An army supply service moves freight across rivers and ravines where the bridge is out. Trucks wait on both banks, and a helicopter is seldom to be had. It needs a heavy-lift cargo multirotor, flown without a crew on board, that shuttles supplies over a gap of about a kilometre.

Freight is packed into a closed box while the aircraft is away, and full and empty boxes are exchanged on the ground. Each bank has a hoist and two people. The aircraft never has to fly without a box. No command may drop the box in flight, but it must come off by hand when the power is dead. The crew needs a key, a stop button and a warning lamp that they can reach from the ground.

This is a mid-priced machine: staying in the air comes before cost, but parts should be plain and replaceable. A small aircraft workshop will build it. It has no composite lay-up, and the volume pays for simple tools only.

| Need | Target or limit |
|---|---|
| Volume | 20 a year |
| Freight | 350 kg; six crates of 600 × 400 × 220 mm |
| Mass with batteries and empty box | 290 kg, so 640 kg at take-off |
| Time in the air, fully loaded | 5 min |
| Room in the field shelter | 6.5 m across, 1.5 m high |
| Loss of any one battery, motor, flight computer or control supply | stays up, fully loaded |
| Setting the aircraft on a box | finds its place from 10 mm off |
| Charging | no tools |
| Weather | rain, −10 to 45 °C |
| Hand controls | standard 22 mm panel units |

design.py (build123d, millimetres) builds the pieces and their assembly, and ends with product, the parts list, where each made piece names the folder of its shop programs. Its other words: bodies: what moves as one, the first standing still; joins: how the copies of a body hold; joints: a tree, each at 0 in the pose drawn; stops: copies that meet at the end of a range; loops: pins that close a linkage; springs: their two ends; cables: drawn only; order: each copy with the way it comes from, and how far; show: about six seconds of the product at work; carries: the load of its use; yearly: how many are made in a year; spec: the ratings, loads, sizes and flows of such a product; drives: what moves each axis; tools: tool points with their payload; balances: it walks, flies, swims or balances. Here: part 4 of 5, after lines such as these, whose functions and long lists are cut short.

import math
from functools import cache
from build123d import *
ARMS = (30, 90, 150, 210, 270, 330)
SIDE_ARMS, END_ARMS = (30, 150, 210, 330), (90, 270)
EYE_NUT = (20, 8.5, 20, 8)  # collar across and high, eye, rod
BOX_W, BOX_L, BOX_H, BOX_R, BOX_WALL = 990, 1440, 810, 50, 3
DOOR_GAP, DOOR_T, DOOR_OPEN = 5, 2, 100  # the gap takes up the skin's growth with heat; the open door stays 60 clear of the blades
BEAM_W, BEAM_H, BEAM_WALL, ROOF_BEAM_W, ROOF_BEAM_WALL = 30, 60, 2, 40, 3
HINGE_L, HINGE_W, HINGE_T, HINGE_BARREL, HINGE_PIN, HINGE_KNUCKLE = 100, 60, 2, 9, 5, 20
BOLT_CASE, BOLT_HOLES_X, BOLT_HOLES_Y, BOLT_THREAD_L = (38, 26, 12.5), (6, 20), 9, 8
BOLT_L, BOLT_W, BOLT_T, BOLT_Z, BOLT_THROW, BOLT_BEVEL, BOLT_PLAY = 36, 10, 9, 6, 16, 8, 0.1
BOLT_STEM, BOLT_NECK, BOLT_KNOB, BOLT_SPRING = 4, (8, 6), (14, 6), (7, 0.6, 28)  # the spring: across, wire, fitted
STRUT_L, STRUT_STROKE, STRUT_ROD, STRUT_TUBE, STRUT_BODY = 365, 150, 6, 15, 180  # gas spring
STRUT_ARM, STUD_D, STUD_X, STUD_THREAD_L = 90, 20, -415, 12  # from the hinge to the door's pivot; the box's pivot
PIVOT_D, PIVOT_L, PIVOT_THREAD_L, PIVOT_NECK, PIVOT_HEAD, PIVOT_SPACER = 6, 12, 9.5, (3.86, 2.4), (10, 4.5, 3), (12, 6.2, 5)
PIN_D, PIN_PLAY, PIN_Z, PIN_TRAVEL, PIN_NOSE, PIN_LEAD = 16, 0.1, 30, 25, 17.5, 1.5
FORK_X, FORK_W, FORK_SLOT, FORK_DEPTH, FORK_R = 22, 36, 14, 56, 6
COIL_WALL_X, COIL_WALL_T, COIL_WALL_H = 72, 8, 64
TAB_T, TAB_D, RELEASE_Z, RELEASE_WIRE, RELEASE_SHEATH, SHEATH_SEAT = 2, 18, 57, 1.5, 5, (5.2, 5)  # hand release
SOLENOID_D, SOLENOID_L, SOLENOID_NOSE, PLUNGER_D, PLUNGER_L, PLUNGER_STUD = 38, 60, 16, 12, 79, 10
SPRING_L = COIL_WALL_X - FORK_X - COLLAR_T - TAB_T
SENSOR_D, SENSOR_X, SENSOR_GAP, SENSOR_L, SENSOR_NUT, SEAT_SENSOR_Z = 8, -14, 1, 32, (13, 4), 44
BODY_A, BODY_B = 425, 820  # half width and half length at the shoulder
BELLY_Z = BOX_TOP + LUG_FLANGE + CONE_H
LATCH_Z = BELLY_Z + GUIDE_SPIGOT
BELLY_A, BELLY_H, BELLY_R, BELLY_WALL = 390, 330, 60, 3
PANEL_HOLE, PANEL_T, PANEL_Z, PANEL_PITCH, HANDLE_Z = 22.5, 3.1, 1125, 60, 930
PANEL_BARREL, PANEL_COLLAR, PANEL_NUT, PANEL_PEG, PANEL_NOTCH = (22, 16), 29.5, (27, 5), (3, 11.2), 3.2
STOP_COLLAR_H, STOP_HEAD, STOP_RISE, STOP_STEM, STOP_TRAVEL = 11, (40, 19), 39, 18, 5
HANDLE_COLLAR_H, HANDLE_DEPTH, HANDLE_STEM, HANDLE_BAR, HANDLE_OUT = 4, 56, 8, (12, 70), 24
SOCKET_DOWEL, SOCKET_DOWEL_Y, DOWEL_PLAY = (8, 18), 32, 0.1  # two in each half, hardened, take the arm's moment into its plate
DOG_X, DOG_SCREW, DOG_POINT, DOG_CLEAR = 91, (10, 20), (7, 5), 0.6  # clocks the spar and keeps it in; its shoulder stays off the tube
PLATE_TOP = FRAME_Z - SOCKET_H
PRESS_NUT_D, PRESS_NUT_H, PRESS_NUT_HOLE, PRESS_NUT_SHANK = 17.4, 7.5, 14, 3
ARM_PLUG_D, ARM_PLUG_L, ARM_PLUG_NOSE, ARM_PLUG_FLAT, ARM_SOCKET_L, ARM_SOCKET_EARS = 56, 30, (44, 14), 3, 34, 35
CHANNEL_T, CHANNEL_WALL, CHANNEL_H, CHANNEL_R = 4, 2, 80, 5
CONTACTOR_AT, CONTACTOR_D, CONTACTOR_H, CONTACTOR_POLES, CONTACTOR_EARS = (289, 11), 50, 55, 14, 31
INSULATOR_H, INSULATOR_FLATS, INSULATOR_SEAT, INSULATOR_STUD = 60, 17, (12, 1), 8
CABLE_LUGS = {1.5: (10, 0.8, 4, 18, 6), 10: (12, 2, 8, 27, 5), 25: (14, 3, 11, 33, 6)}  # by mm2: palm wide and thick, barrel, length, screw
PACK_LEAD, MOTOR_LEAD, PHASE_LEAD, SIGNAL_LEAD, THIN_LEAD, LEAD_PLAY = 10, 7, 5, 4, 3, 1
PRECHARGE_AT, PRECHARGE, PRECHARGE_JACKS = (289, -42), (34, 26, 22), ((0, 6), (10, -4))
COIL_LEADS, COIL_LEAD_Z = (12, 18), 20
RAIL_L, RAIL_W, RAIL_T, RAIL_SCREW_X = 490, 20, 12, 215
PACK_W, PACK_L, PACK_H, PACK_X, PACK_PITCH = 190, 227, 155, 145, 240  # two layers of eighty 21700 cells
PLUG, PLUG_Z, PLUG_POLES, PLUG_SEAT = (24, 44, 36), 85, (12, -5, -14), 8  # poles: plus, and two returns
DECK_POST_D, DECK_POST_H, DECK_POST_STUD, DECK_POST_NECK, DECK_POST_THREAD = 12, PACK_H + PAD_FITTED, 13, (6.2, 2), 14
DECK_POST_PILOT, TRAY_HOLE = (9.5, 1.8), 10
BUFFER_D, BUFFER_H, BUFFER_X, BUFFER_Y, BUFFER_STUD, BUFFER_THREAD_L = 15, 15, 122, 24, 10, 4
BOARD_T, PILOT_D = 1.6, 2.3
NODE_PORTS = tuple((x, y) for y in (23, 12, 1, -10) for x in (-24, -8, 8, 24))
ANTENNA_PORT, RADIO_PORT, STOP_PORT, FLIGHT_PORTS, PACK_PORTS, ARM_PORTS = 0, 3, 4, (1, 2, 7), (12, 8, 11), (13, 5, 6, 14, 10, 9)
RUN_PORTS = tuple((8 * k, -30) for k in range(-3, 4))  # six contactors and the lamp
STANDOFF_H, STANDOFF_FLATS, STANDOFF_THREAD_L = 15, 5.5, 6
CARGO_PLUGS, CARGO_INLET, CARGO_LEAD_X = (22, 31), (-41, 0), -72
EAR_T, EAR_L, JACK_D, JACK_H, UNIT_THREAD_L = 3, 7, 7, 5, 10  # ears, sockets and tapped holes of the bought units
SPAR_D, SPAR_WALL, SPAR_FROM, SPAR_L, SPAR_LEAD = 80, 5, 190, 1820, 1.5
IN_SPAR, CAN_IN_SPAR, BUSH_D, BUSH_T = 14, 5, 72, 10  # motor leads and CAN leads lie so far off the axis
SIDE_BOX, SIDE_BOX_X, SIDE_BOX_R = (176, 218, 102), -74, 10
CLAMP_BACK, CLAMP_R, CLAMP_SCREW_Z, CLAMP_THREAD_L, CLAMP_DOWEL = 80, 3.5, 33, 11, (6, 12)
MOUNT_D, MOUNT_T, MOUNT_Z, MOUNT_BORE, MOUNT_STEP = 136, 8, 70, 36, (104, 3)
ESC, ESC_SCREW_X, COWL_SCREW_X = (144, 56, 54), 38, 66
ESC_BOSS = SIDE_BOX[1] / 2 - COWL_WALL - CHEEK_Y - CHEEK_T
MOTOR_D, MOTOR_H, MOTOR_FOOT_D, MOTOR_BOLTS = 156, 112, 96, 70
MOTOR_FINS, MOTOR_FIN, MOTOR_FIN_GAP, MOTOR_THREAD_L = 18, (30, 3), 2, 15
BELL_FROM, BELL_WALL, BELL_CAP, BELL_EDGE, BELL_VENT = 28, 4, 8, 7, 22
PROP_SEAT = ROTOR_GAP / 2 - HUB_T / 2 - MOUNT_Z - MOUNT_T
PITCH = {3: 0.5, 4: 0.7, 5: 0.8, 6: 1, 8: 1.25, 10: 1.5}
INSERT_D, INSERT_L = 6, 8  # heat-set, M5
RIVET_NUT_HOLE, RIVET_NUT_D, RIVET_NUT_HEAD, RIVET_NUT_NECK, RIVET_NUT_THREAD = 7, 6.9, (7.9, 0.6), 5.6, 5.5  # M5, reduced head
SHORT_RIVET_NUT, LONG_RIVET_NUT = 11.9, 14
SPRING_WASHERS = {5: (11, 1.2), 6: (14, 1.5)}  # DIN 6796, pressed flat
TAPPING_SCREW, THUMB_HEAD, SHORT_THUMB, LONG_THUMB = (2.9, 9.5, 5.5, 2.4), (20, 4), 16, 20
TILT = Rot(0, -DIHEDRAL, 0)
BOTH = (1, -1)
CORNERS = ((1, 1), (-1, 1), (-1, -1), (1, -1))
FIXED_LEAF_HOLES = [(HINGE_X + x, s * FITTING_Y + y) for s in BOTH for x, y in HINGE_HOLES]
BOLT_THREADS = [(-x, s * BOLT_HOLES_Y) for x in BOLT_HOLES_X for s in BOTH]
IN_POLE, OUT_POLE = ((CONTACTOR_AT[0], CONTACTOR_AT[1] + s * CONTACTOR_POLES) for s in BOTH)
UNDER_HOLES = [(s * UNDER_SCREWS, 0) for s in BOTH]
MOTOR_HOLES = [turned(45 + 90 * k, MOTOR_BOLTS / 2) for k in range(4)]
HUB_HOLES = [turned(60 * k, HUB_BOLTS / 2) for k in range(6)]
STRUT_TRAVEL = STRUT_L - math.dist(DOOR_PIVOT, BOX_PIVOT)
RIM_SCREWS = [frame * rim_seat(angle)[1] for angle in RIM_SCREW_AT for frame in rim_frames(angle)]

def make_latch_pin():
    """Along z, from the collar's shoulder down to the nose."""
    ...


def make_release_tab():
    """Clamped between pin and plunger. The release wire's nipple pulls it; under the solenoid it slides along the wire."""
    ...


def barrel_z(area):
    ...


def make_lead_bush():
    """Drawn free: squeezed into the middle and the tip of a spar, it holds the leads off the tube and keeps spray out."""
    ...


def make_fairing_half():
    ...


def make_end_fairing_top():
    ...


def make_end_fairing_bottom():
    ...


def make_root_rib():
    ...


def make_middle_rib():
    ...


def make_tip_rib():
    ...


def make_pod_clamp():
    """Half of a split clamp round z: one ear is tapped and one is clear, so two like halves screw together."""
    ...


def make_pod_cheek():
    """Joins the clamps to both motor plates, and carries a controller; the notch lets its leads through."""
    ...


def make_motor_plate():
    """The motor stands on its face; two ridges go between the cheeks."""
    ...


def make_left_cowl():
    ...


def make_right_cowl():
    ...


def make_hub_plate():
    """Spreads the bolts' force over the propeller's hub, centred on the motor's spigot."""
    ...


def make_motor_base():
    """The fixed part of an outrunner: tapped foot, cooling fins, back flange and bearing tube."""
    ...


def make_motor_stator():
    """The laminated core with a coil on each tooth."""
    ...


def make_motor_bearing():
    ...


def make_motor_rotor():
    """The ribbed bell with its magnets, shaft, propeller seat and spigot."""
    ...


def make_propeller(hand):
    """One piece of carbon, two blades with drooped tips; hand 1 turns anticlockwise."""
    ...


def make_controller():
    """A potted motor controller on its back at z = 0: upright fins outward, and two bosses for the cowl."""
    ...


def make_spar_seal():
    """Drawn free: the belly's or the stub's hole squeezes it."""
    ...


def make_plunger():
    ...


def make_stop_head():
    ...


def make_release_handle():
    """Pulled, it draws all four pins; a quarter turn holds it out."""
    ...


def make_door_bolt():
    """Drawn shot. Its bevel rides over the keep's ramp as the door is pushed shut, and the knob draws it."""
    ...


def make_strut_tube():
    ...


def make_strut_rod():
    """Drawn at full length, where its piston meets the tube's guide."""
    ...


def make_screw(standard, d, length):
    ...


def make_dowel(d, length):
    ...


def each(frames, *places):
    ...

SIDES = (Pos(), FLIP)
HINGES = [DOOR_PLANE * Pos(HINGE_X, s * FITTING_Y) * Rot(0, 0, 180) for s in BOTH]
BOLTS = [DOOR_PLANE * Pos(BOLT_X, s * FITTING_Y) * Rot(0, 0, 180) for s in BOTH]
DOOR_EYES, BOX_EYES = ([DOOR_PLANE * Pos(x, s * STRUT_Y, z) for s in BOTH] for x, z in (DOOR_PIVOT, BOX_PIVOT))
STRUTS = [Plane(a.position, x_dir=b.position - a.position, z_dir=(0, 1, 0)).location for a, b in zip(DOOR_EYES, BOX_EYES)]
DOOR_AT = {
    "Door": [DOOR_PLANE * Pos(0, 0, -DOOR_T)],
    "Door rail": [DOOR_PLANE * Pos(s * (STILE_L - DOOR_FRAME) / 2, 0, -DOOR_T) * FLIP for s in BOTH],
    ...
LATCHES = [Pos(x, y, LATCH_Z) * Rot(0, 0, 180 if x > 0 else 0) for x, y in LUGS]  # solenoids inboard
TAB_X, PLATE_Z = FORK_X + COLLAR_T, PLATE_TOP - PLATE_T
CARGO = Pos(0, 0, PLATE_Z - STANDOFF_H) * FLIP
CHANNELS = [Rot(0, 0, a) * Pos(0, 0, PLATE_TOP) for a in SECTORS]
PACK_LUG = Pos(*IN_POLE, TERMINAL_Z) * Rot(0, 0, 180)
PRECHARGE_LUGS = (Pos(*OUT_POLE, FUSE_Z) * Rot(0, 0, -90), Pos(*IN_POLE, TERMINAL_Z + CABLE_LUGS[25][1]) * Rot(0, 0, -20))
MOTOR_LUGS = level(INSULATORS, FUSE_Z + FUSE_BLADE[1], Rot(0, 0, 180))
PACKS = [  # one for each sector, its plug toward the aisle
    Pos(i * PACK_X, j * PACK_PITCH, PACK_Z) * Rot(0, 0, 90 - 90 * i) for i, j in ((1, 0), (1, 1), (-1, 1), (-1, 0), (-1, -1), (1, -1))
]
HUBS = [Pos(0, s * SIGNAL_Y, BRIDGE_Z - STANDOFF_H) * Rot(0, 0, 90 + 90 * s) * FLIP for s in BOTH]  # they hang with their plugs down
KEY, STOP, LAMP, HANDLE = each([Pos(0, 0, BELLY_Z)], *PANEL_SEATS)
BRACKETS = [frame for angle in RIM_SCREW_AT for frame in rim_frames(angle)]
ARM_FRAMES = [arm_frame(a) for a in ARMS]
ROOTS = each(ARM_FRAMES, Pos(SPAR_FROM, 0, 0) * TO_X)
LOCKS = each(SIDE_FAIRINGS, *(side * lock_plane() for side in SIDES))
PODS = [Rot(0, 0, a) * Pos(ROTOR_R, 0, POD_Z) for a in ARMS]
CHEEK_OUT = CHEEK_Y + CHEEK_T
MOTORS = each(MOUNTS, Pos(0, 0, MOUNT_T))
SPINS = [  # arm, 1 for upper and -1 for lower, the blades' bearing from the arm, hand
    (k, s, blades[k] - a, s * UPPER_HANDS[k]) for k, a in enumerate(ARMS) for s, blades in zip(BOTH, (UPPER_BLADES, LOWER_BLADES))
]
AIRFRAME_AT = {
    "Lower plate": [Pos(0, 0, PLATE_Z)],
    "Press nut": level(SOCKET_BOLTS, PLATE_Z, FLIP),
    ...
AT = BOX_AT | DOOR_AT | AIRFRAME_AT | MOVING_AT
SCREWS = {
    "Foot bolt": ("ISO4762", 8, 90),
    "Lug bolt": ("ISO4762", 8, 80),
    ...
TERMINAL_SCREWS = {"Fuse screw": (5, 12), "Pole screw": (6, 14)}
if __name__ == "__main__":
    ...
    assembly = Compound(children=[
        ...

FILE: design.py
        *[at * make_lead_bush() for at in AT["Lead bush"]],  # Lead bush
        *[at * make_spar_seal() for at in AT["Spar seal"]],  # Spar seal
        *[at * make_root_rib() for at in AT["Root rib"]],  # Root rib
        *[at * make_middle_rib() for at in AT["Middle rib"]],  # Middle rib
        *[at * make_tip_rib() for at in AT["Tip rib"]],  # Tip rib
        *[at * make_fairing_half() for at in AT["Fairing half"]],  # Fairing half
        *[at * make_end_fairing_top() for at in AT["End fairing top"]],  # End fairing top
        *[at * make_end_fairing_bottom() for at in AT["End fairing bottom"]],  # End fairing bottom
        *[at * make_pod_clamp() for at in AT["Pod clamp"]],  # Pod clamp
        *[at * make_dowel(*CLAMP_DOWEL) for at in AT["Clamp dowel"]],  # Clamp dowel
        *[at * make_pod_cheek() for at in AT["Pod cheek"]],  # Pod cheek
        *[at * make_screw(*SCREWS["Clamp bolt"]) for at in AT["Clamp bolt"]],  # Clamp bolt
        *[at * make_screw(*SCREWS["Cheek screw"]) for at in AT["Cheek screw"]],  # Cheek screw
        *[at * make_controller() for at in AT["Controller"]],  # Controller
        *[at * make_screw(*SCREWS["Controller screw"]) for at in AT["Controller screw"]],  # Controller screw
        *[at * make_motor_plate() for at in AT["Motor plate"]],  # Motor plate
        *[at * make_screw(*SCREWS["Ridge screw"]) for at in AT["Ridge screw"]],  # Ridge screw
        *[at * make_motor_base() for at in AT["Motor base"]],  # Motor base
        *[at * make_motor_stator() for at in AT["Motor stator"]],  # Motor stator
        *[at * make_motor_bearing() for at in AT["Motor bearing"]],  # Motor bearing
        *[at * make_screw(*SCREWS["Motor screw"]) for at in AT["Motor screw"]],  # Motor screw
        *[at * make_left_cowl() for at in AT["Left cowl"]],  # Left cowl
        *[at * make_right_cowl() for at in AT["Right cowl"]],  # Right cowl
        *[at * make_screw(*SCREWS["Cowl screw"]) for at in AT["Cowl screw"]],  # Cowl screw
        *[at * make_door_bolt() for at in AT["Door bolt"]],  # Door bolt
        *[at * make_strut_tube() for at in AT["Strut tube"]],  # Strut tube
        *[at * make_strut_rod() for at in AT["Strut rod"]],  # Strut rod
        *[at * make_latch_pin() for at in AT["Latch pin"]],  # Latch pin
        *[at * make_release_tab() for at in AT["Release tab"]],  # Release tab
        *[at * make_plunger() for at in AT["Plunger"]],  # Plunger
        *[at * make_release_handle() for at in AT["Release handle"]],  # Release handle
        *[at * make_stop_head() for at in AT["Stop button head"]],  # Stop button head
        *[at * make_motor_rotor() for at in AT["Motor rotor"]],  # Motor rotor
        *[at * make_propeller(1) for at in AT["Propeller CCW"]],  # Propeller CCW
        *[at * make_propeller(-1) for at in AT["Propeller CW"]],  # Propeller CW
        *[at * make_hub_plate() for at in AT["Hub plate"]],  # Hub plate
        *[at * make_screw(*SCREWS["Hub bolt"]) for at in AT["Hub bolt"]],  # Hub bolt
    ])


def copies(*names, part=0, of=1):
    """The copies of these pieces; or of one among several like groups (an arm, a rotor, a side)."""
    return [f"{name}-{k + 1}" for name in names for k in range(part * len(AT[name]) // of, (part + 1) * len(AT[name]) // of)]


def spot(frame, x=0, y=0, z=0):
    return (frame * Pos(x, y, z)).position


def listed(vector):
    return [round(v, 4) + 0 for v in vector]


def way(frame, x=0, y=0, z=0):
    return listed(spot(frame, x, y, z) - frame.position)


def put(names, direction, travel=None):
    return {"put": names, "from": list(direction), "travel": travel or 200}


def built(group, steps, direction, travel=None):
    """A group that is built aside, and then put in."""
    return [{"group": group, "steps": steps}, put(["@" + group], direction, travel)]


def made(folder, material, finish, **more):
    return {"folder": folder, "material": material, "finish": finish, **more}


def bought(name, material, finish, grams, *threads):
    return {"bought": name, "material": material, "finish": finish, "grams": grams, **({"threads": list(threads)} if threads else {})}


def thread(d, start, end, male=False, pitch=None):
    return {"male": male, "d": d, "pitch": pitch or PITCH[d], "from": list(start), "to": list(end)}


def tapped(d, points, start, end):
    return [thread(d, (x, y, start), (x, y, end)) for x, y in points]


def rivet_nut(sheet, length):
    name = f"blind rivet nut M5, reduced head, sheet {sheet}, steel"
    return bought(name, "zinc steel", "zinc steel", round(0.138 * length, 2), *tapped(5, [(0, 0)], RIVET_NUT_THREAD - length, -length))


def thumb_screw(length, finish):
    name = f"thumb screw DIN 653 M5 x {length}"
    return bought(name, "stainless steel 303", finish, round(9.2 + 0.15 * length, 1), thread(5, (0, 0, 0), (0, 0, -length), True))


def terminal_screw(d, length):
    name, seat = f"terminal screw M{d} x {length}, with captive conical spring washer", SPRING_WASHERS[d][1]
    return bought(name, "stainless steel", "stainless steel", d * d * length / 80, thread(d, (0, 0, 0), (0, 0, seat - length), True))


GREEN, BOX_GREEN, BLACK = "#42582a paint", "#2c4a2e", "#141414 paint"
AL, AIRCRAFT_AL, SHEET_AL = "aluminium 6061-T6", "aluminium 7075-T6", "aluminium 5052-H32"
MOTOR = "brushless outrunner motor 156 x 112, 24 slots, 28 poles, 2600 rpm at 240 V, 55 N m, 85 N m peak, with 6005 bearings"
PACK = (
    "lithium battery pack 80S2P 21700, 288 V 10 Ah, 120 A, 180 A for 10 s, with BMS protection, thermistors, current sensor, insulation monitor, "
    "touch-proof plug with 3 A fused tap, service plug with 200 A fuse, charge socket, lifting straps"
)
SOLENOID = "tubular pull solenoid 24 V, 96 W at 10% duty, 38 x 60, stroke 25, 14 N at full stroke, 60 N seated, M16 x 1 nose"
HINGE = "hinge 100 x 60 x 2, stainless steel, for M4"
SLAM_BOLT = "slam bolt 38 x 26, bevelled bolt 10 x 9, throw 16, stainless steel, with ramped keep and compression spring 0.6 x 7 x 38, 0.3 N/mm"
GAS_SPRING = "gas spring with eyes 6/15, stroke 150, length 365, 150 N"
KEY_SWITCH = "arming key switch for a 22 mm hole, IP66, 24 V 10 A, two make contacts"
STOP_BUTTON = "emergency stop button for a 22 mm hole, head 40, latching, IP66, 24 V 10 A, two break contacts"
ARMED_LAMP = "pilot lamp for a 22 mm hole, red, IP66, two LEDs 24 V 0.5 W"
RELEASE = "pull handle with twist lock for a 22 mm hole, stroke 25, for four Bowden cables"
PANEL_THREAD = thread(PANEL_BARREL[0], (0, 0, -PANEL_T), (0, 0, -PANEL_BARREL[1]), True, 1.5)
PANEL_NUT_THREAD = thread(PANEL_BARREL[0], (0, 0, -PANEL_T), (0, 0, -PANEL_T - PANEL_NUT[1]), False, 1.5)
LOCK_SENSOR = bought(
    "inductive sensor M8 x 1, 24 V PNP, 2 mm, with lock nut", "stainless steel", "stainless steel", 14,
    thread(SENSOR_D, (0, 0, SENSOR_L), (0, 0, 0), True, 1),
)
SEAT_SENSOR = LOCK_SENSOR | {"bought": "inductive sensor M8 x 1, flush, 24 V PNP, factor 1, range 3 mm on stainless steel too, with lock nut"}
HARDENED_DOWEL = bought("hardened dowel pin {} m6 x {}, steel, ISO 8734".format(*SOCKET_DOWEL), "hardened steel, 60 HRC", "ground steel", 7)
STANDOFF = bought(
    "brass board spacer M3 x 15, stud and tapped hole", "brass", "brass", 3.3,
    thread(3, (0, 0, 0), (0, 0, -STANDOFF_THREAD_L), True), thread(3, (0, 0, STANDOFF_H), (0, 0, STANDOFF_H - STANDOFF_THREAD_L)),
)
PIVOT = bought(
    "shoulder screw 6 x 12, M5, ISO 7379, 12.9", "alloy steel 12.9", "blackened steel", 6.3,
    thread(5, (0, 0, -PIVOT_NECK[1]), (0, 0, -PIVOT_THREAD_L), True),
)
SPACER = bought("nylon spacer 12 x 6.2 x 5", "PA6", "white plastic", 0.5)
UNDER_THREADS = tapped(4, UNDER_HOLES, 0, UNIT_THREAD_L)

PIECES = {
    "Box front": made("box_front", "HDPE", BOX_GREEN + " plastic"),
    "Box rear": made("box_rear", "HDPE", BOX_GREEN + " plastic"),
    "Cross member": made("cross_member", AL, "aluminium"),
    "Floor beam": made("floor_beam", AL, "aluminium"),
    "Roof beam": made("roof_beam", AL, "aluminium"),
    "Box post": made("box_post", AL, "aluminium"),
    "Floor": made("floor", "plywood", "plywood"),
    "Jamb": made("jamb", "HDPE", BOX_GREEN + " plastic"),
    "Jamb angle": made("jamb_angle", AL, "aluminium"),
    "Foot sleeve": made("foot_sleeve", AL, "aluminium"),
    "Lug sleeve": made("lug_sleeve", AL, "aluminium"),
    "Strut stud": made("strut_stud", AL, "aluminium"),
    "Door": made("door", AL, BOX_GREEN + " paint"),
    "Door rail": made("door_rail", AL, "aluminium"),
    "Door stile": made("door_stile", AL, "aluminium"),
    "Roof pad": made("roof_pad", "foam", "black rubber"),
    "Box lug": made("box_lug", "stainless steel 304", "stainless steel"),
    "Guide ring": made("guide_ring", AIRCRAFT_AL, "aluminium"),
    "Latch housing": made("latch_housing", AIRCRAFT_AL, "aluminium"),
    "Latch pin": made("latch_pin", "stainless steel 420", "stainless steel"),
    "Latch spring": made("latch_spring", "stainless steel 304", "stainless steel"),
    "Release tab": made("release_tab", "stainless steel 304", "stainless steel"),
    "Lower plate": made("lower_plate", AIRCRAFT_AL, "aluminium"),
    "Deck plate": made("deck_plate", AIRCRAFT_AL, "aluminium"),
    "Shear web": made("shear_web", AIRCRAFT_AL, "aluminium"),
    "Lower socket half": made("socket_half", AIRCRAFT_AL, "aluminium"),
    "Upper socket half": made("socket_half", AIRCRAFT_AL, "aluminium"),
    "Frame sleeve": made("frame_sleeve", AL, "aluminium"),
    "Arm stop": made("arm_stop", "PA12", "light grey plastic"),
    "Channel base": made("channel_base", "PA12", "light grey plastic"),
    "Channel lid": made("channel_lid", "PC V0", "#e06a10 plastic"),
    "Bus bar": made("bus_bar", "copper", "tin"),
    "Deck rail": made("deck_rail", AL, "aluminium", threads=tapped(8, [(x, 0) for x in (-PACK_X, 0, PACK_X)], 0, RAIL_T)),
    "Battery tray": made("battery_tray", SHEET_AL, "aluminium"),
    "Pack holder": made("pack_holder", AL, "aluminium"),
    "Pack pad": made("pack_pad", "foam", "black rubber"),
    "Antenna bridge": made("antenna_bridge", SHEET_AL, "aluminium"),
    "Deck post": made("deck_post", AL, "aluminium", threads=[thread(8, (0, 0, -DECK_POST_PILOT[1] - DECK_POST_NECK[1]), (0, 0, -DECK_POST_STUD), male=True)]),
    "Avionics case": made("avionics_case", "PA12", "light grey plastic"),
    "Avionics lid": made("avionics_lid", "ABS", "light grey plastic"),
    "Flight board": made("flight_board", "FR4", "green plastic"),
    "Cargo board": made("cargo_board", "FR4", "green plastic"),
    "Signal hub": made("signal_hub", "FR4", "green plastic"),
    "Belly": made("belly", "ABS", GREEN),
    "Service cover": made("service_cover", "ABS", GREEN),
    "Rim flange": made("rim_flange", "ABS", "black plastic"),
    "Flank bracket": made("flank_bracket", "PA12", "light grey plastic"),
    "Quarter bracket": made("quarter_bracket", "PA12", "light grey plastic"),
    "End bracket": made("end_bracket", "PA12", "light grey plastic"),
    "Plug bush": made("plug_bush", "PA12", "light grey plastic"),
    "Lock plate": made("lock_plate", "PA12", GREEN),
    "Hatch gasket": made("hatch_gasket", "foam", "black rubber"),
    "Lead bush": made("lead_bush", "foam", "black rubber"),
    "Rim gasket": made("rim_gasket", "foam", "black rubber"),
    "Top shell": made("top_shell", "ABS", GREEN),
    "Hatch": made("hatch", "ABS", GREEN),
    "Left stub": made("left_stub", "PA6", GREEN),
    "Right stub": made("right_stub", "PA6", GREEN),
    "Fairing half": made("fairing_half", "ABS", GREEN),
    "End fairing top": made("end_fairing_top", "ABS", GREEN),
    "End fairing bottom": made("end_fairing_bottom", "ABS", GREEN),
    "Root rib": made("root_rib", "ABS", "black plastic"),
    "Middle rib": made("middle_rib", "ABS", "black plastic"),
    "Tip rib": made("tip_rib", "ABS", "black plastic"),
    "Pod clamp": made("pod_clamp", AIRCRAFT_AL, "aluminium"),
    "Pod cheek": made("pod_cheek", AIRCRAFT_AL, "aluminium"),
    "Motor plate": made("motor_plate", AL, "aluminium"),
    "Left cowl": made("left_cowl", "ABS", "#141414 plastic"),
    "Right cowl": made("right_cowl", "ABS", "#141414 plastic"),
    "Hub plate": made("hub_plate", AIRCRAFT_AL, "black anodised"),
    "Motor base": bought(MOTOR, "aluminium", BLACK, 800, *tapped(8, MOTOR_HOLES, 0, MOTOR_THREAD_L)),
    "Motor stator": bought(MOTOR, "electrical steel", "copper", 2500),
    "Motor bearing": bought(MOTOR, "bearing steel", "steel", 80),
    "Motor rotor": bought(MOTOR, "aluminium", "#1c1c1e paint", 1640, *tapped(6, HUB_HOLES, PROP_SEAT, MOTOR_H - BELL_CAP + 2)),
    "Propeller CCW": bought("carbon propeller 63 x 24 inch, anticlockwise", "carbon fibre", BLACK, 550),
    "Propeller CW": bought("carbon propeller 63 x 24 inch, clockwise", "carbon fibre", BLACK, 550),
    "Controller": bought(
        "motor controller 400 V 120 A, sensorless FOC, two CAN ports, potted, with flying leads", "aluminium", "#202020 paint", 900,
        *tapped(5, [(s * ESC_SCREW_X, 0) for s in BOTH], 0, UNIT_THREAD_L),
        *tapped(4, [(s * COWL_SCREW_X, 0) for s in BOTH], ESC_BOSS, ESC_BOSS - UNIT_THREAD_L),
    ),
    "Spar": bought(f"carbon fibre tube {SPAR_D} x {SPAR_WALL}, {SPAR_L} long, ground, glass outer ply, drilled to order", "carbon fibre", BLACK, 3290),
    "Spar seal": bought("closed-cell EPDM foam tape 40 x 4.5, self-adhesive", "foam", "black rubber", 7),
    "Arm plug": bought("blind-mate plug 56, keyed, touch-proof, 4 x 500 V 120 A and 8 signal contacts", "PA6", "#e06a10 plastic", 150),
    "Arm socket": bought("blind-mate socket 56, keyed, touch-proof, floating insert, 4 x 500 V 120 A and 8 signal contacts", "PA6", "#e06a10 plastic", 130),
    "Solenoid": bought(SOLENOID, "steel", "zinc steel", 400, thread(SOLENOID_NOSE, (0, 0, COIL_WALL_T), (0, 0, 0), True, 1)),
    "Plunger": bought(SOLENOID, "steel", "steel", 72, thread(6, (0, 0, 0), (0, 0, -PLUNGER_STUD), True)),
    "Lock sensor": LOCK_SENSOR,
    "Seat sensor": SEAT_SENSOR,
    "Battery pack": bought(PACK, "aluminium", "#30343a paint", 12950),  # 160 cells of 70 g; case, links and BMS
    "Pack plug": bought(PACK, "PA6", "#e06a10 plastic", 100),
    "Service plug": bought(PACK, "PA6", "#e06a10 plastic", 50),
    "Contactor": bought(
        "sealed DC contactor 900 V 200 A, coil 24 V 2 W", "PA6", "black plastic", 190,
        *tapped(6, [(0, s * CONTACTOR_POLES) for s in BOTH], CONTACTOR_H, CONTACTOR_H - UNIT_THREAD_L),
    ),
    "Precharge module": bought(
        "precharge relay, resistor and timer 450 V 100 ohm, two 24 V inputs through diodes, fusible leads", "aluminium", "aluminium", 45
    ),
    "Fuse": bought("bolt-down fuse 500 V DC 100 A, M5", "ceramic", "white plastic", 35),
    "Insulator": bought(
        "standoff insulator 17 x 60, glass polyester, M5 stud and brass seat", "glass polyester", "#8a2a1c plastic", 35,
        thread(5, (0, 0, 0), (0, 0, -INSULATOR_STUD), True), *tapped(5, [(0, 0)], INSULATOR_H, INSULATOR_H - UNIT_THREAD_L),
    ),
    "Pack lug": bought("tubular cable lug 25 mm2 M6", "copper", "tin", 11),
    "Motor lug": bought("tubular cable lug 10 mm2 M5", "copper", "tin", 5),
    "Precharge lug": bought("crimp ring terminal 1.5 mm2 M6", "copper", "tin", 1),
    "Satellite receiver": bought("satellite receiver with antenna and compass, 24 V 1 W, CAN", "ABS", "white plastic", 90, *UNDER_THREADS),
    "Data radio": bought("data radio 1.4 GHz, 24 V 4 W, CAN, with aerial", "aluminium", "#30343a paint", 95, *UNDER_THREADS),
    "Stop receiver": bought("coded flight termination receiver 433 MHz, 24 V 1 W, latching relay 5 A", "ABS", "yellow plastic", 80, *UNDER_THREADS),
    "Key switch head": bought(KEY_SWITCH, "zinc", "chrome", 60, PANEL_THREAD),
    "Key switch nut": bought(KEY_SWITCH, "PA6", "black plastic", 2, PANEL_NUT_THREAD),
    "Key switch contacts": bought(KEY_SWITCH, "PA6", "black plastic", 28),
    "Stop button body": bought(STOP_BUTTON, "PA6", "yellow plastic", 14, PANEL_THREAD),
    "Stop button head": bought(STOP_BUTTON, "PA6", "red plastic", 16),
    "Stop button nut": bought(STOP_BUTTON, "PA6", "black plastic", 2, PANEL_NUT_THREAD),
    "Stop button contacts": bought(STOP_BUTTON, "PA6", "black plastic", 28),
    "Armed lamp": bought(ARMED_LAMP, "PC", "red plastic", 18, PANEL_THREAD),
    "Armed lamp nut": bought(ARMED_LAMP, "PA6", "black plastic", 2, PANEL_NUT_THREAD),
    "Release bush": bought(RELEASE, "aluminium", "black anodised", 55, PANEL_THREAD),
    "Release handle": bought(RELEASE, "aluminium", "yellow paint", 32),
    "Release nut": bought(RELEASE, "aluminium", "black anodised", 3.4, PANEL_NUT_THREAD),
    "Converter": bought("isolated DC converter 180 to 420 V in, 24 V 300 W out", "aluminium", "aluminium", 480),
    "Backup battery": bought(
        "lithium battery 6S 22 V 3 Ah, with protection, thermistor, two fused outlets, and a 0.5 A charger that ends at 3.9 V a cell",
        "ABS", "#2050a0 plastic", 400,
    ),
    "Radar": bought("obstacle radar 77 GHz, 24 V 4 W, CAN", "PBT", "black plastic", 190),
    "Buffer": bought(
        "silicone gel mount 15 x 15 M4, 0.5 N/mm, stud 10 mm and tapped hole", "silicone", "light grey rubber", 5,
        thread(4, (0, 0, 0), (0, 0, -BUFFER_STUD), True), thread(4, (0, 0, BUFFER_H), (0, 0, BUFFER_H - BUFFER_THREAD_L)),
    ),
    "Grommet": bought("rubber grommet for a 16 mm hole in 4 mm plate, bore 8", "rubber", "black rubber", 2),
    "Standoff": STANDOFF,
    "Signal hub standoff": STANDOFF,
    "Door seal": bought("lip seal 10 x 8, self-adhesive, 0.02 N/mm, joined into a ring", "rubber EPDM", "black rubber", 90),
    "Fixed leaf": bought(HINGE, "stainless steel 304", BOX_GREEN + " paint", 77),
    "Moving leaf": bought(HINGE, "stainless steel 304", BOX_GREEN + " paint", 53),
    "Bolt plate": bought(SLAM_BOLT, "stainless steel 304", "stainless steel", 66, *tapped(4, BOLT_THREADS, 0, BOLT_THREAD_L)),
    "Door bolt": bought(SLAM_BOLT, "stainless steel 304", "stainless steel", 31),
    "Bolt spring": bought(SLAM_BOLT, "stainless spring steel 301", "stainless steel", 0.7),
    "Bolt keep": bought(SLAM_BOLT, "stainless steel 304", "stainless steel", 39),
    "Strut tube": bought(GAS_SPRING, "mild steel S235", "black paint", 90),
    "Strut rod": bought(GAS_SPRING, "steel C35", "chrome", 47),
    "Door pivot": PIVOT,
    "Box pivot": PIVOT,
    "Door spacer": SPACER,
    "Box spacer": SPACER,
    "Foot": bought("rubber foot 70 x 20 with steel washer, for M8", "rubber", "black rubber", 90),
    "Eye nut": bought("eye nut DIN 582 M8", "steel", "zinc steel", 50, thread(8, (0, 0, 0), (0, 0, EYE_NUT[1]))),
    "Press nut": bought(
        "self-clinching nut M10, knurled and undercut, for sheet to 90 HRB", "steel", "zinc steel", 11,
        thread(10, (0, 0, PRESS_NUT_H), (0, 0, -PRESS_NUT_SHANK)),
    ),
    "Dog screw": bought(
        "set screw with dog point ISO 4028 M10 x 20", "alloy steel", "blackened steel", 9.7,
        thread(DOG_SCREW[0], (0, 0, DOG_SCREW[1] - DOG_POINT[1]), (0, 0, 0), True),
    ),
    "Thumb screw": thumb_screw(SHORT_THUMB, "blackened steel"),
    "Hatch screw": thumb_screw(SHORT_THUMB, GREEN),
    "Holder screw": thumb_screw(LONG_THUMB, "stainless steel"),
    "Rivet nut": rivet_nut("0.5-3", SHORT_RIVET_NUT),
    "Hatch nut": rivet_nut("0.5-3", SHORT_RIVET_NUT),
    "Cover nut": rivet_nut("2.5-5", LONG_RIVET_NUT),
    "Rim insert": {"bought": f"INSERT M5x{INSERT_L}"},
    "Angle nut": {"bought": "CLINCH M4"},
    "Door nut": {"bought": "ISO10511 M4"},
    "Signal hub nut": {"bought": "ISO10511 M3"},
    "Clamp dowel": {"bought": "ISO2338 {}x{}".format(*CLAMP_DOWEL)},
    "Lower dowel": HARDENED_DOWEL,
    "Upper dowel": HARDENED_DOWEL,
    **{name: {"bought": "TAPPING 2.9x9.5"} for name in ("Angle screw", "Arm socket screw", "Channel lid screw", "Flight board screw", "Lid screw")},
    **{name: {"bought": "{} M{}x{}".format(*size)} for name, size in SCREWS.items()},
    **{name: terminal_screw(*size) for name, size in TERMINAL_SCREWS.items()},
}
for finish, names in (("blackened steel", ("Hub bolt", "Cowl screw")), (BOX_GREEN + " paint", ("Jamb screw", "Door screw")), (GREEN, ("Rim screw",))):
    for name in names:
        PIECES[name]["finish"] = finish

# Bodies and joints

ROTOR_NAMES = [f"{'upper' if s > 0 else 'lower'} rotor {k + 1}" for k, s, turn, hand in SPINS]
PIN_NAMES = [f"latch pin {k + 1}" for k in range(len(LATCHES))]
LIFT = 700
BODIES = {
    "box": ["Box front-1"],
    "door": copies(*DOOR_AT),
    **{f"{body} {k}": [f"{piece}-{k}"] for body, piece in (("bolt", "Door bolt"), ("strut", "Strut tube"), ("strut rod", "Strut rod")) for k in (1, 2)},
    "airframe": copies(*AIRFRAME_AT),
    **{name: copies("Latch pin", "Release tab", "Plunger", part=k, of=len(LATCHES)) for k, name in enumerate(PIN_NAMES)},
    "hand release": copies("Release handle"),
    "stop button": copies("Stop button head"),
    **{
        name: [*copies("Motor rotor", "Hub plate", "Hub bolt", part=i, of=len(SPINS)), f"Propeller {'CCW' if hand > 0 else 'CW'}-{k + 1}"]
        for i, (name, (k, s, turn, hand)) in enumerate(zip(ROTOR_NAMES, SPINS))
    },
}


def joint(name, kind, on, at, axis, **more):
    return {"name": name, "type": kind, "on": on, "moves": name, "at": listed(at), "axis": list(axis), **more}


PINS_OUT = dict.fromkeys(PIN_NAMES, PIN_TRAVEL)
BOLTS_DRAWN = {f"bolt {k}": BOLT_THROW for k in (1, 2)}
JOINTS = [
    # The box is the undercarriage and always flies along. Boxes are changed on the ground, with the aircraft on a hoist
    joint("airframe", "slide", "box", (0, 0, BELLY_Z), (0, 0, 1), range=[0, LIFT], comes_out=True, after=PINS_OUT, holds_by="load")
    | {"name": "separation"},
    *(joint(name, "hinge", "airframe", at.position, (0, 0, spin[3])) for name, at, spin in zip(ROTOR_NAMES, MOTORS, SPINS)),
    *(joint(name, "slide", "airframe", spot(at, z=PIN_Z), way(at, x=1), range=[0, PIN_TRAVEL]) for name, at in zip(PIN_NAMES, LATCHES)),
    joint("hand release", "slide", "airframe", HANDLE.position, way(HANDLE, z=1), range=[0, PIN_TRAVEL], holds_by=copies("Release bush", "Release handle")),
    joint("stop button", "slide", "airframe", STOP.position, way(STOP, z=-1), range=[0, STOP_TRAVEL], holds_by=copies("Stop button body", "Stop button head")),
    joint(
        "door", "hinge", "box", spot(HINGES[0], z=HINGE_BARREL / 2), (0, 1, 0),
        range=[0, DOOR_OPEN], after=BOLTS_DRAWN, holds_by=["Strut tube-1", "Strut rod-1"],  # the springs give 1.4 times its weight
    ),
]
LOOPS, SPRINGS = [], []
for k, (bolt, strut, eye) in enumerate(zip(BOLTS, STRUTS, BOX_EYES), 1):
    JOINTS += [
        joint(f"bolt {k}", "slide", "door", spot(bolt, z=BOLT_Z), way(bolt, x=-1), range=[0, BOLT_THROW]),
        joint(f"strut {k}", "hinge", "door", strut.position, (0, 1, 0)),
        joint(f"strut rod {k}", "slide", f"strut {k}", eye.position, way(strut, x=1), range=[STRUT_TRAVEL - STRUT_STROKE, STRUT_TRAVEL]),
    ]
    LOOPS.append({"between": [f"strut rod {k}", "box"], "at": listed(eye.position), "axis": [0, 1, 0]})
    seats = [listed(spot(bolt, x - BOLT_L, 0, BOLT_Z)) for x in (0, BOLT_SPRING[2])]
    SPRINGS.append({"copy": f"Bolt spring-{k}", "from": ["door", seats[0]], "to": [f"bolt {k}", seats[1]]})

# With each lower rotor in its upper one's wake, 665 kg hover at 2070 rpm and 45 N m, and at 2260 rpm and 54 N m with one pack out.
# Even nearly flat packs (240 V) give 2600 rpm: 71 N m, and 1.58 times the weight.
# The solenoids draw the pins only when the box stands on the ground; in flight its weight binds them.
DRIVES = [
    *(
        {"joint": name, "by": [f"Motor stator-{k}", f"Motor rotor-{k}"], "rated": 55, "peak": 85, "speed": 15600}
        for k, name in enumerate(ROTOR_NAMES, 1)
    ),
    *({"joint": name, "by": [f"Solenoid-{k}", f"Plunger-{k}"], "rated": 14, "peak": 60, "speed": 150} for k, name in enumerate(PIN_NAMES, 1)),
]
STOPS = [
    {"joint": "separation", "at": 0, "between": ["Guide ring-1", "Box lug-1"]},
    {"joint": "door", "at": DOOR_OPEN, "between": ["Strut rod-1", "Strut tube-1"]},
]
for k, (name, at) in enumerate(zip(PIN_NAMES, LATCHES), 1):
    STOPS += [
        {"joint": name, "at": 0, "between": [f"Latch pin-{k}", f"Latch housing-{k}"]},
        {"joint": name, "at": PIN_TRAVEL, "between": [f"Plunger-{k}", f"Solenoid-{k}"]},
    ]
    seats = [listed(spot(at, x, 0, PIN_Z)) for x in (COIL_WALL_X, TAB_X + TAB_T)]
    SPRINGS.append({"copy": f"Latch spring-{k}", "from": ["airframe", seats[0]], "to": [name, seats[1]]})


def fairing_halves(k):
    """The upper and the lower half on an arm."""
    if ARMS[k] in SIDE_ARMS:
        return copies("Fairing half", part=SIDE_ARMS.index(ARMS[k]), of=len(SIDE_ARMS))
    return copies("End fairing top", "End fairing bottom", part=END_ARMS.index(ARMS[k]), of=len(END_ARMS))


def joined(how, first, second):
    return [[a, b, how] for a in first for b in second]


STUB_NAMES = ("Left stub-1", "Right stub-1", "Left stub-2", "Right stub-2")
BRACKET_NAMES = copies("Flank bracket", "Quarter bracket", "End bracket")

JOINS = [
    ["Box front-1", "Box rear-1", "weld"],
    *joined("weld", ["Jamb-1"], copies("Box front", "Box rear")),
    *joined("weld", copies("Floor beam"), copies("Cross member")[:2]),
    *joined("weld", copies("Roof beam"), copies("Cross member")[2:]),
    *joined("weld", copies("Box post")[:2], copies("Cross member")[0::2]),
    *joined("weld", copies("Box post")[2:], copies("Cross member")[1::2]),
    ["Strut stud-1", "Box post-2", "weld"],
    ["Strut stud-2", "Box post-3", "weld"],
    *joined("press", copies("Angle nut")[: len(FIXED_LEAF_HOLES)], ["Jamb angle-1"]),
    *joined("press", copies("Angle nut")[len(FIXED_LEAF_HOLES) :], ["Jamb angle-2"]),
    *joined("weld", copies("Door rail"), copies("Door stile")),
    *joined("glue", copies("Door rail", "Door stile", "Door seal"), ["Door-1"]),
    *joined("press", copies("Press nut"), ["Lower plate-1"]),  # clinched: the plate flows into the nut's undercut
    *joined("glue", copies("Shear web"), ["Lower plate-1"]),
    *joined("glue", copies("Left stub", "Right stub", "Guide ring", "Rim flange", "Rim gasket") + BRACKET_NAMES, ["Belly-1"]),
    *([insert, bracket, "press"] for insert, bracket in zip(copies("Rim insert"), BRACKET_NAMES)),  # melted in
    *([dowel, clamp, "press"] for dowel, clamp in zip(copies("Clamp dowel"), copies("Pod clamp")[0::2])),
    *joined("crimp", copies("Hatch nut"), ["Top shell-1"]),
    *joined("crimp", copies("Cover nut"), ["Belly-1"]),
    ["Rim gasket-1", "Rim flange-1", "glue"],
    ["Hatch gasket-1", "Top shell-1", "glue"],
    *([f"Pack pad-{k}", f"Pack holder-{k}", "glue"] for k in (1, 2)),
]
for k, stub in enumerate(STUB_NAMES):
    JOINS += joined("crimp", copies("Rivet nut", part=k, of=len(SIDE_ARMS)), [stub])
for k in range(len(ARMS)):
    one = {"part": k, "of": len(ARMS)}
    ribs = copies("Root rib", "Middle rib", "Tip rib", **one)
    for half in ("Lower", "Upper"):
        JOINS += joined("press", copies(f"{half} dowel", **one), copies(f"{half} socket half", **one))
    JOINS += joined("glue", copies("Plug bush", **one), copies("Spar", "Arm plug", **one))
    JOINS += joined("glue", copies("Spar seal", **one), copies("Spar", **one))
    JOINS += joined("press", copies("Lead bush", **one), copies("Spar", **one))
    JOINS += joined("clamp", copies("Lower socket half", "Upper socket half", "Pod clamp", **one), copies("Spar", **one))
    JOINS += joined("glue", ribs, copies("Spar", **one) + fairing_halves(k))
    JOINS.append([*fairing_halves(k), "glue"])

# Order of assembly

ABOVE, BELOW, FRONT, REAR, OUTSIDE, INSIDE = (0, 0, 1), (0, 0, -1), (0, -1, 0), (0, 1, 0), (-1, 0, 0), (1, 0, 0)


def stacked(direction, *names):
    return [put(copies(name), direction) for name in names]


def each_along(names, frames, travel, **axis):
    """One step for each copy, along an axis of its own."""
    return [put([name], way(at, **axis), travel) for name, at in zip(names, frames)]


def housing_steps(k):
    at, one = LATCHES[k], {"part": k, "of": len(LATCHES)}
    sensors = [put(copies("Lock sensor", **one), way(at, y=1)), put(copies("Seat sensor", **one), way(at, x=-1))]
    return built(f"latch {k + 1}", [{"put": copies("Latch housing", **one)}, *sensors], ABOVE, BELLY_H)


def latch_steps(k):
    at, one = LATCHES[k], {"part": k, "of": len(LATCHES)}
    return [
        {"put": copies("Latch pin", **one), "path": [way(at, x=FORK_X + PIN_NOSE + 1), [0, 0, BELLY_H]]},
        *(put(copies(name, **one), ABOVE, BELLY_H) for name in ("Release tab", "Latch spring")),
        {"put": copies("Solenoid", "Plunger", **one), "path": [way(at, x=SPRING_L + COIL_WALL_T + PLUNGER_STUD + 1), [0, 0, BELLY_H]]},
    ]


def socket_steps(k):
    """The stop with its socket, and both saddles with their dowels."""
    one = {"part": k, "of": len(ARMS)}
    socket = [put(copies(name, **one), way(ROOTS[k], z=-1)) for name in ("Arm socket", "Arm socket screw")]
    steps = built(f"arm stop {k + 1}", [{"put": copies("Arm stop", **one)}, *socket], ABOVE)
    for half, side, way_in in (("Lower", BELOW, ABOVE), ("Upper", ABOVE, way(ARM_FRAMES[k], z=1))):
        saddle = [{"put": copies(f"{half} socket half", **one)}, put(copies(f"{half} dowel", **one), side)]
        steps += built(f"{half.lower()} saddle {k + 1}", saddle, way_in)
    return steps


def arm_steps(k):
    arm, pod, one = ARM_FRAMES[k], PODS[k], {"part": k, "of": len(ARMS)}
    halves = [({"part": 2 * k + i, "of": len(SPINS)}, s) for i, s in enumerate(BOTH)]
    steps = [{"put": copies("Spar", **one)}]
    steps += [put([bush], way(arm, x=1), SPAR_L) for bush in copies("Lead bush", **one)]
    steps += [put(copies(name, **one), way(arm, x=-1), BODY_B) for name in ("Plug bush", "Arm plug", "Spar seal")]
    steps += [put(copies(rib, **one), way(arm, x=1), SPAR_L) for rib in ("Root rib", "Middle rib", "Tip rib")]
    for (half, s), fairing in zip(halves, fairing_halves(k)):
        steps += [put([fairing], way(arm, z=s)), put(copies("Pod clamp", **half), way(pod, y=s))]
    steps += [put(copies("Clamp dowel", "Clamp bolt", **half), way(pod, y=s)) for half, s in halves]
    for half, s in halves:
        side, name = way(pod, y=s), f"cheek {half['part'] + 1}"
        steps += built(name, [
            {"put": copies("Pod cheek", **half)},
            put(copies("Controller", **half), side),
            put(copies("Controller screw", **half), way(pod, y=-s)),
        ], side)
        steps.append(put(copies("Cheek screw", **half), side))
    for half, s in halves:
        steps += built(f"motor {half['part'] + 1}", [
            {"put": copies("Motor plate", **half)},
            put(copies("Motor base", "Motor stator", "Motor bearing", "Motor rotor", **half), (0, 0, s)),
            put(copies("Motor screw", **half), (0, 0, -s)),
        ], (0, 0, s))
    for (half, s), cowl in zip(halves, ("Left cowl", "Right cowl")):
        steps += [put(names, way(pod, y=s)) for names in (copies("Ridge screw", **half), copies(cowl, **one), copies("Cowl screw", **half))]
    if ARMS[k] in SIDE_ARMS:  # the first fitting: the stub comes with its arm
        side = SIDE_ARMS.index(ARMS[k])
        pair, locks = {"part": side, "of": len(SIDE_ARMS)}, LOCKS[2 * side :]
        stub = [{"put": [STUB_NAMES[side]]}, *each_along(copies("Rivet nut", **pair), locks, 30, z=1)]
        steps += built(f"stub {side + 1}", stub, way(arm, x=-1), BODY_B)
        steps += [step for name in ("Lock plate", "Thumb screw") for step in each_along(copies(name, **pair), locks, 30, z=1)]
    return built(f"arm {k + 1}", steps, way(arm, x=1), BODY_B)


def panel_steps(at, outer, *inner):
    return [put(copies(*outer), way(at, z=1), 80), *(put(copies(name), way(at, z=-1), 70) for name in inner)]


def box_steps():
    cross = copies("Cross member")
    door = [
        {"put": ["Door-1"]},
        *(put(copies("Bolt plate", "Door bolt", "Bolt spring", part=k, of=2), OUTSIDE) for k in range(2)),
        *stacked(INSIDE, "Bolt screw"),
        *built("door frame", [{"put": copies("Door stile")}, *stacked(INSIDE, "Door rail")], INSIDE),
        *(put(copies("Fixed leaf", "Moving leaf", part=k, of=2), OUTSIDE) for k in range(2)),
        *stacked(OUTSIDE, "Door screw"),
        *stacked(INSIDE, "Door nut", "Door seal"),
    ]
    for k, side in enumerate((REAR, FRONT)):
        door += [put(copies(*names, part=k, of=2), side) for names in (["Door spacer"], ["Strut tube", "Strut rod"], ["Door pivot"])]
    front = [
        {"put": ["Jamb-1"]},
        *stacked(INSIDE, "Jamb angle", "Angle nut", "Angle screw"),
        put(["Box front-1"], FRONT, BOX_L),
    ]
    return [
        {"put": cross[:1]},
        *stacked(FRONT, "Floor beam"),
        put(cross[1:2], FRONT),
        *stacked(ABOVE, "Box post", "Strut stud"),
        put(cross[2:], ABOVE),
        *stacked(ABOVE, "Roof beam"),
        {"put": ["Floor-1"], "path": [[0, 0, BEAM_H], [-BOX_W, 0, 0]]},
        {"put": copies("Eye nut"), "path": [[0, 0, BEAM_H], [-BOX_W, 0, 0]]},
        *built("front half", front, FRONT, BOX_L),
        put(["Box rear-1"], REAR, BOX_L),
        *stacked(BELOW, "Foot sleeve", "Foot", "Foot bolt"),
        {"put": copies("Roof pad"), "path": [[-2 * ROOF_BEAM_W, 0, 0], [0, 0, -BOX_H / 3], [-BOX_W, 0, 0]]},
        *stacked(ABOVE, "Lug sleeve", "Box lug"),
        {"put": copies("Lug bolt"), "path": [[0, 0, -BOX_H / 3], [-BOX_W, 0, 0]]},
        {"put": copies("Box spacer"), "path": [[0, 0, STUD_D], [-BOX_W, 0, 0]]},
        *built("door leaf", door, OUTSIDE),
        *stacked(OUTSIDE, "Jamb screw"),
        *(put([f"Box pivot-{k}"], (0, -s, 0), BOX_R) for k, s in enumerate(BOTH, 1)),  # screwed in with the door swung up
        {"put": copies("Bolt keep"), "path": [[0, 0, -BOLT_THROW], [-BOX_R, 0, 0]]},
        *stacked(OUTSIDE, "Keep screw"),
    ]


FRAME_STEPS = [
    {"put": ["Lower plate-1"]},
    *stacked(BELOW, "Press nut", "Grommet", "Standoff", "Cargo board", "Cargo board screw"),
    *stacked(ABOVE, "Channel base", "Insulator", "Contactor", "Precharge module", "Channel screw", "Bus bar", "Fuse"),
    *stacked(ABOVE, "Pack lug", "Motor lug", "Precharge lug", "Fuse screw", "Pole screw", "Channel lid", "Channel lid screw"),
    *(step for k in range(len(ARMS)) for step in socket_steps(k)),
    *stacked(ABOVE, "Arm stop screw", "Shear web", "Frame sleeve"),
    *built("deck", [{"put": ["Deck plate-1"]}, *stacked(ABOVE, "Deck rail"), *stacked(BELOW, "Rail screw")], ABOVE),
    *stacked(ABOVE, "Socket bolt"),
]
BRIDGE_STEPS = [
    {"put": ["Antenna bridge-1"]},
    *stacked(ABOVE, "Satellite receiver", "Data radio", "Stop receiver"),
    *stacked(BELOW, "Bridge screw", "Signal hub standoff", "Signal hub", "Signal hub screw"),
    *stacked(ABOVE, "Signal hub nut"),
]
BELLY_STEPS = [
    {"put": ["Belly-1"]},
    *stacked(BELOW, "Cover nut", "Guide ring"),
    *panel_steps(HANDLE, ("Release bush", "Release handle"), "Release nut"),
    *(step for k in range(len(LATCHES)) for step in housing_steps(k)),
    *stacked(BELOW, "Guide screw", "Service cover", "Cover screw"),
]
# The box is the stand, and the gauge for the rings while their bond cures. Frame and arms are each wired on the bench;
# the latches are plugged in last, through the service cover, with the aircraft on its hoist
ORDER = [
    *box_steps(),
    *built("belly", BELLY_STEPS, ABOVE),
    *(step for k in range(len(LATCHES)) for step in latch_steps(k)),
    *built("frame", FRAME_STEPS, ABOVE, BELLY_H),
    *stacked(ABOVE, "Fork bolt"),
    *panel_steps(KEY, ("Key switch head",), "Key switch nut", "Key switch contacts"),
    *panel_steps(STOP, ("Stop button body", "Stop button head"), "Stop button nut", "Stop button contacts"),
    *panel_steps(LAMP, ("Armed lamp",), "Armed lamp nut"),
    *(step for k in range(len(ARMS)) for step in arm_steps(k)),
    *stacked(ABOVE, "Dog screw", "Converter", "Backup battery", "Radar", "Deck unit screw", "Buffer", "Avionics case", "Buffer screw"),
    *stacked(ABOVE, "Flight board", "Flight board screw", "Avionics lid", "Lid screw", "Battery tray", "Deck post"),
    *(put(copies("Battery pack", "Pack plug", "Service plug", part=k, of=len(PACKS)), ABOVE) for k in range(len(PACKS))),
    *(step for k in (1, 2) for step in built(f"holder {k}", [{"put": [f"Pack holder-{k}"]}, put([f"Pack pad-{k}"], BELOW)], ABOVE)),
    *built("bridge", BRIDGE_STEPS, ABOVE),
    *stacked(ABOVE, "Holder screw", "Post screw"),
    *each_along(BRACKET_NAMES, BRACKETS, 40, x=-1),
    *each_along(copies("Rim insert"), RIM_SCREWS, 30, z=1),
    *stacked(ABOVE, "Rim flange", "Rim gasket", "Top shell", "Hatch nut"),
    *each_along(copies("Rim screw"), RIM_SCREWS, 30, z=1),
    *stacked(ABOVE, "Hatch gasket", "Hatch", "Hatch screw"),
]
for i, (name, spin) in enumerate(zip(ROTOR_NAMES, SPINS)):
    rotor, plate, *bolts, propeller = BODIES[name]
    ORDER += [put(names, (0, 0, spin[1]), 80) for names in ([propeller], [plate], bolts)]

# Electrics
# 288 V (336 full, 240 flat): six separate channels, 76 A each in hover and 176 A at peak, none joined to the frame.
#   Pack with its 200 A fuse, 25 mm2 lead, contactor with precharge module, bar, and a 100 A fuse for each of two motors, all under a lid.
#   10 mm2 leads go from each fuse, and back to the pack's plug, through the arm's socket and plug to a 120 A controller;
#   three 6 mm2 phase leads go on to its motor, which takes 38 A in hover and 88 A at peak.
#   A channel feeds the upper, or the lower, motors of two opposite arms. They turn against each other, so losing them upsets nothing.
#   The packs' 17 kWh last six minutes at full load. They are charged and isolated through the hatch.
#   A controller loses 230 W; the wash through its duct holds it to 45 K. Sensorless control needs no encoders, and no brakes are fitted.
# 24 V, 12 A, twice: each signal hub has its own converter (on a rear pack's fused tap), an outlet of the backup battery,
#   one contact of the key switch, its own main switch, and a fuse for each outlet. Either hub alone keeps the aircraft flying.
#   The front hub also feeds the backup battery's charger, which ends below the converters' voltage, so the battery only stands by.
#   Each hub's CAN bus (250 kbit/s, terminated on the hub) and supply reach all three flight boards and all twelve controllers,
#   and its own satellite receiver, data radio and three pack monitors. The radar hangs on one hub and the cargo board on the other.
#   The cargo board pulls the four solenoids in turn (4 A for 0.3 s), and holds them at 2 A: 15 N against the springs' 7.5 N.
#   It does so only while all twelve controllers report their motors at rest.
#   Lock and seat sensor of a latch are in series: it reads locked only with the pin shut and the tongue home.
# Stop circuit, twice: main switch, one contact of the stop button, the hub's own stop receiver, then a lead to each precharge timer
#   and contactor coil (0.1 A) and to the armed lamp. Diodes join the two chains at each coil, so a single break drops nothing.
#   The stop button or the key opens both. The receivers start open, and switch only on a coded order, never on a lost link:
#   the crew turns the key, walks clear, and arms by radio.
# The leads are laced into looms and tied to the deck posts; the ties are left out

PLUS, MINUS, PHASE, SIGNAL, SWITCHED = "#e06a10 rubber", "black rubber", "#303030 rubber", "grey rubber", "red rubber"
AISLE_Z, LANE_X, LANE_STEP, BRIDGE_LEAD_Z = 1130, 16, 5, 1200  # the signal leads' lanes between the packs, and under the bridge
WELL_R, RUN_Z, RUN_BACK = 125, 1104, 180  # where leads turn in the frame's well; the pack leads' way along the aisle


def cable(d, finish, *corners, bend=3.15):
    """Straight runs, rounded at each corner to so many diameters."""
    ways = [(b - a).normalized() for a, b in zip(corners, corners[1:])]
    stations = [(corners[0], ways[0])]
    for corner, before, after in zip(corners[1:], ways, ways[1:]):
        reach = bend * d * math.tan(math.radians(before.get_angle(after)) / 2)
        if reach > 0.1:
            stations += [(corner - before * reach, before), (corner + after * reach, after)]
    stations.append((corners[-1], ways[-1]))
    return {"d": d, "finish": finish, "through": [["airframe", listed(at), listed(along)] for at, along in stations]}


def at_height(point, z):
    return Vector(point.X, point.Y, z)


def lug_end(lug, area, beyond=0):
    return spot(lug, CABLE_LUGS[area][3] + beyond, 0, barrel_z(area))


def from_port(hub, port, z):
    """The first two corners of a lead that hangs from a hub's plug down to this level."""
    start = spot(hub, *port, BOARD_T)
    return start, at_height(start, z)


def into_socket(k, y, z):
    """The last two corners of a lead to an arm's socket."""
    return [spot(ARM_FRAMES[k % len(ARMS)], x, y, z) for x in (WELL_R, SPAR_FROM - ARM_SOCKET_L)]


def from_pack(k, pole, z):
    """From a pole of a pack's plug, along the aisle, and down the well to this level."""
    start = spot(PACKS[k], -(PACK_W + PLUG[0]) / 2, pole, PLUG_Z - PLUG[2] / 2)
    if PACKS[k].position.Y == 0:
        return start, at_height(start, z)
    turn = at_height(start, RUN_Z + PACK_PITCH - abs(start.Y))
    drop = turn - Vector(0, math.copysign(RUN_BACK, start.Y))
    return start, turn, drop, at_height(drop, z)


def channel_cables(k):
    channel, side = CHANNELS[k], IN_SPAR * (1 if k % 2 == 0 else -1)
    feed = lug_end(channel * PACK_LUG, 25)
    cables = [cable(PACK_LEAD, PLUS, *from_pack(k, PLUG_POLES[0], feed.Z), spot(channel, WELL_R + PACK_LEAD, IN_POLE[1], feed.Z - PLATE_TOP), feed)]
    for arm, lug, pole in zip((k, k + len(ARMS) // 2), MOTOR_LUGS, PLUG_POLES[1:]):
        start = lug_end(lug, 10)
        out = [spot(channel, x, start.Y, start.Z) for x in (start.X, WELL_R)]
        back = into_socket(arm, side, -IN_SPAR)
        cables += [cable(MOTOR_LEAD, PLUS, *out, *into_socket(arm, side, IN_SPAR)), cable(MOTOR_LEAD, MINUS, *from_pack(k, pole, back[0].Z), *back)]
    module = channel * Pos(*PRECHARGE_AT, CHANNEL_T)
    for (x, y), lug in zip(PRECHARGE_JACKS, each([channel], *PRECHARGE_LUGS)):
        jack, end = spot(module, x, y, PRECHARGE[2] + JACK_H), lug_end(lug, 1.5)
        cables.append(cable(THIN_LEAD, PLUS, end, lug_end(lug, 1.5, 12), *([at_height(jack, end.Z)] if x else []), jack))
    for hub, y, lane in zip(HUBS, COIL_LEADS, (0, THIN_LEAD + LEAD_PLAY)):
        clear, inlet = CONTACTOR_AT[0] - CONTACTOR_D, PRECHARGE_AT[1] + lane
        run = [(WELL_R, y), (clear + lane - 15, y), (clear + lane + 10, inlet), (PRECHARGE_AT[0] - PRECHARGE[0] / 2, inlet)]
        start = from_port(hub, RUN_PORTS[k], PLATE_TOP + COIL_LEAD_Z)
        cables.append(cable(THIN_LEAD, SWITCHED, *start, *(spot(channel, *at, COIL_LEAD_Z) for at in run)))
    coil = spot(channel, CONTACTOR_AT[0], CONTACTOR_AT[1] - CONTACTOR_D / 2, COIL_LEAD_Z)
    return cables + [cable(THIN_LEAD, SWITCHED, spot(module, 0, PRECHARGE[1] / 2, COIL_LEAD_Z - CHANNEL_T), coil)]


def arm_cables(k):
    arm, pod = ARM_FRAMES[k], PODS[k]
    slope, plug = pod * TILT, SPAR_FROM + ARM_PLUG_L
    terminal_x, can_x, link_x, back = -12, -17, -7, SIDE_BOX_X + ESC[0] / 2
    cables = []
    for s, side in zip(BOTH, SIDES):  # the left controller drives the upper motor
        for z, finish in ((IN_SPAR, PLUS), (-IN_SPAR, MINUS)):
            ends = [spot(slope, terminal_x, s * y, z) for y in (IN_SPAR, CHEEK_OUT)]
            cables.append(cable(MOTOR_LEAD, finish, spot(arm, plug, s * IN_SPAR, z), *ends))
        for y, z in ((7, 15), (0, 9), (-7, 3)):
            leave = [spot(slope * side, x, CHEEK_OUT + 9, z) for x in (back, back + 24)]
            cables.append(cable(PHASE_LEAD, PHASE, *leave, spot(pod * side, 8, y, z), spot(pod * side, 8, y, MOUNT_Z + MOUNT_T)))
    for hub, z in zip(HUBS, (CAN_IN_SPAR, -CAN_IN_SPAR)):
        socket = into_socket(k, 0, z)
        cables += [
            cable(SIGNAL_LEAD, SIGNAL, *from_port(hub, NODE_PORTS[ARM_PORTS[k]], socket[0].Z), *socket),
            cable(SIGNAL_LEAD, SIGNAL, spot(arm, plug, 0, z), *(spot(slope, can_x, y, z) for y in (0, CHEEK_OUT))),
            cable(SIGNAL_LEAD, SIGNAL, *(spot(slope, link_x, s * CHEEK_OUT, z) for s in BOTH)),
        ]
    return cables


def latch_cables(k):
    at, (i, j) = LATCHES[k], CORNERS[k]
    run_z, tail, room = LATCH_Z + COIL_WALL_H - 2, PIN_D / 2 + SENSOR_GAP + SENSOR_L, 20
    plugs = [Vector(i * CARGO_PLUGS[0] + x, j * CARGO_PLUGS[1], spot(CARGO, z=BOARD_T).Z) for x in (-2.5, 2.5)]
    coil = [spot(at, COIL_WALL_X + SOLENOID_L, 0, PIN_Z) - Vector(0, j * y) for y in (SOLENOID_D / 2 + room, SOLENOID_D / 2)]
    lock, seat = [spot(at, SENSOR_X, y, PIN_Z) for y in (tail + room, tail)], -FORK_SLOT / 2 - SENSOR_L
    link = [spot(at, x, y, SEAT_SENSOR_Z) for x, y in ((seat, 0), (seat - room, 0), (seat - room, tail + room))]
    start = [spot(HANDLE, i * RELEASE_SHEATH / 2, j * RELEASE_SHEATH / 2, -HANDLE_DEPTH - z) for z in (0, 3 * room)]
    sheath = spot(at, COIL_WALL_X + COIL_WALL_T - SHEATH_SEAT[1], 0, RELEASE_Z)
    wire = [[body, listed(spot(at, x, 0, RELEASE_Z)), way(at, x=-1)] for body, x in (("airframe", COIL_WALL_X + SHEATH_SEAT[1]), (PIN_NAMES[k], TAB_X))]
    return [
        cable(SIGNAL_LEAD, SIGNAL, plugs[0], at_height(plugs[0], coil[0].Z), *coil),
        cable(THIN_LEAD, SIGNAL, plugs[1], at_height(plugs[1], run_z), at_height(spot(at, COIL_WALL_X + room, tail + room), run_z), *lock),
        cable(THIN_LEAD, SIGNAL, *link, *lock),
        cable(RELEASE_SHEATH, MINUS, *start, *(Vector(-i * room, y, sheath.Z) for y in (sheath.Y / 2, sheath.Y)), sheath, bend=10),
        {"d": RELEASE_WIRE, "finish": "stainless steel", "through": wire},
    ]
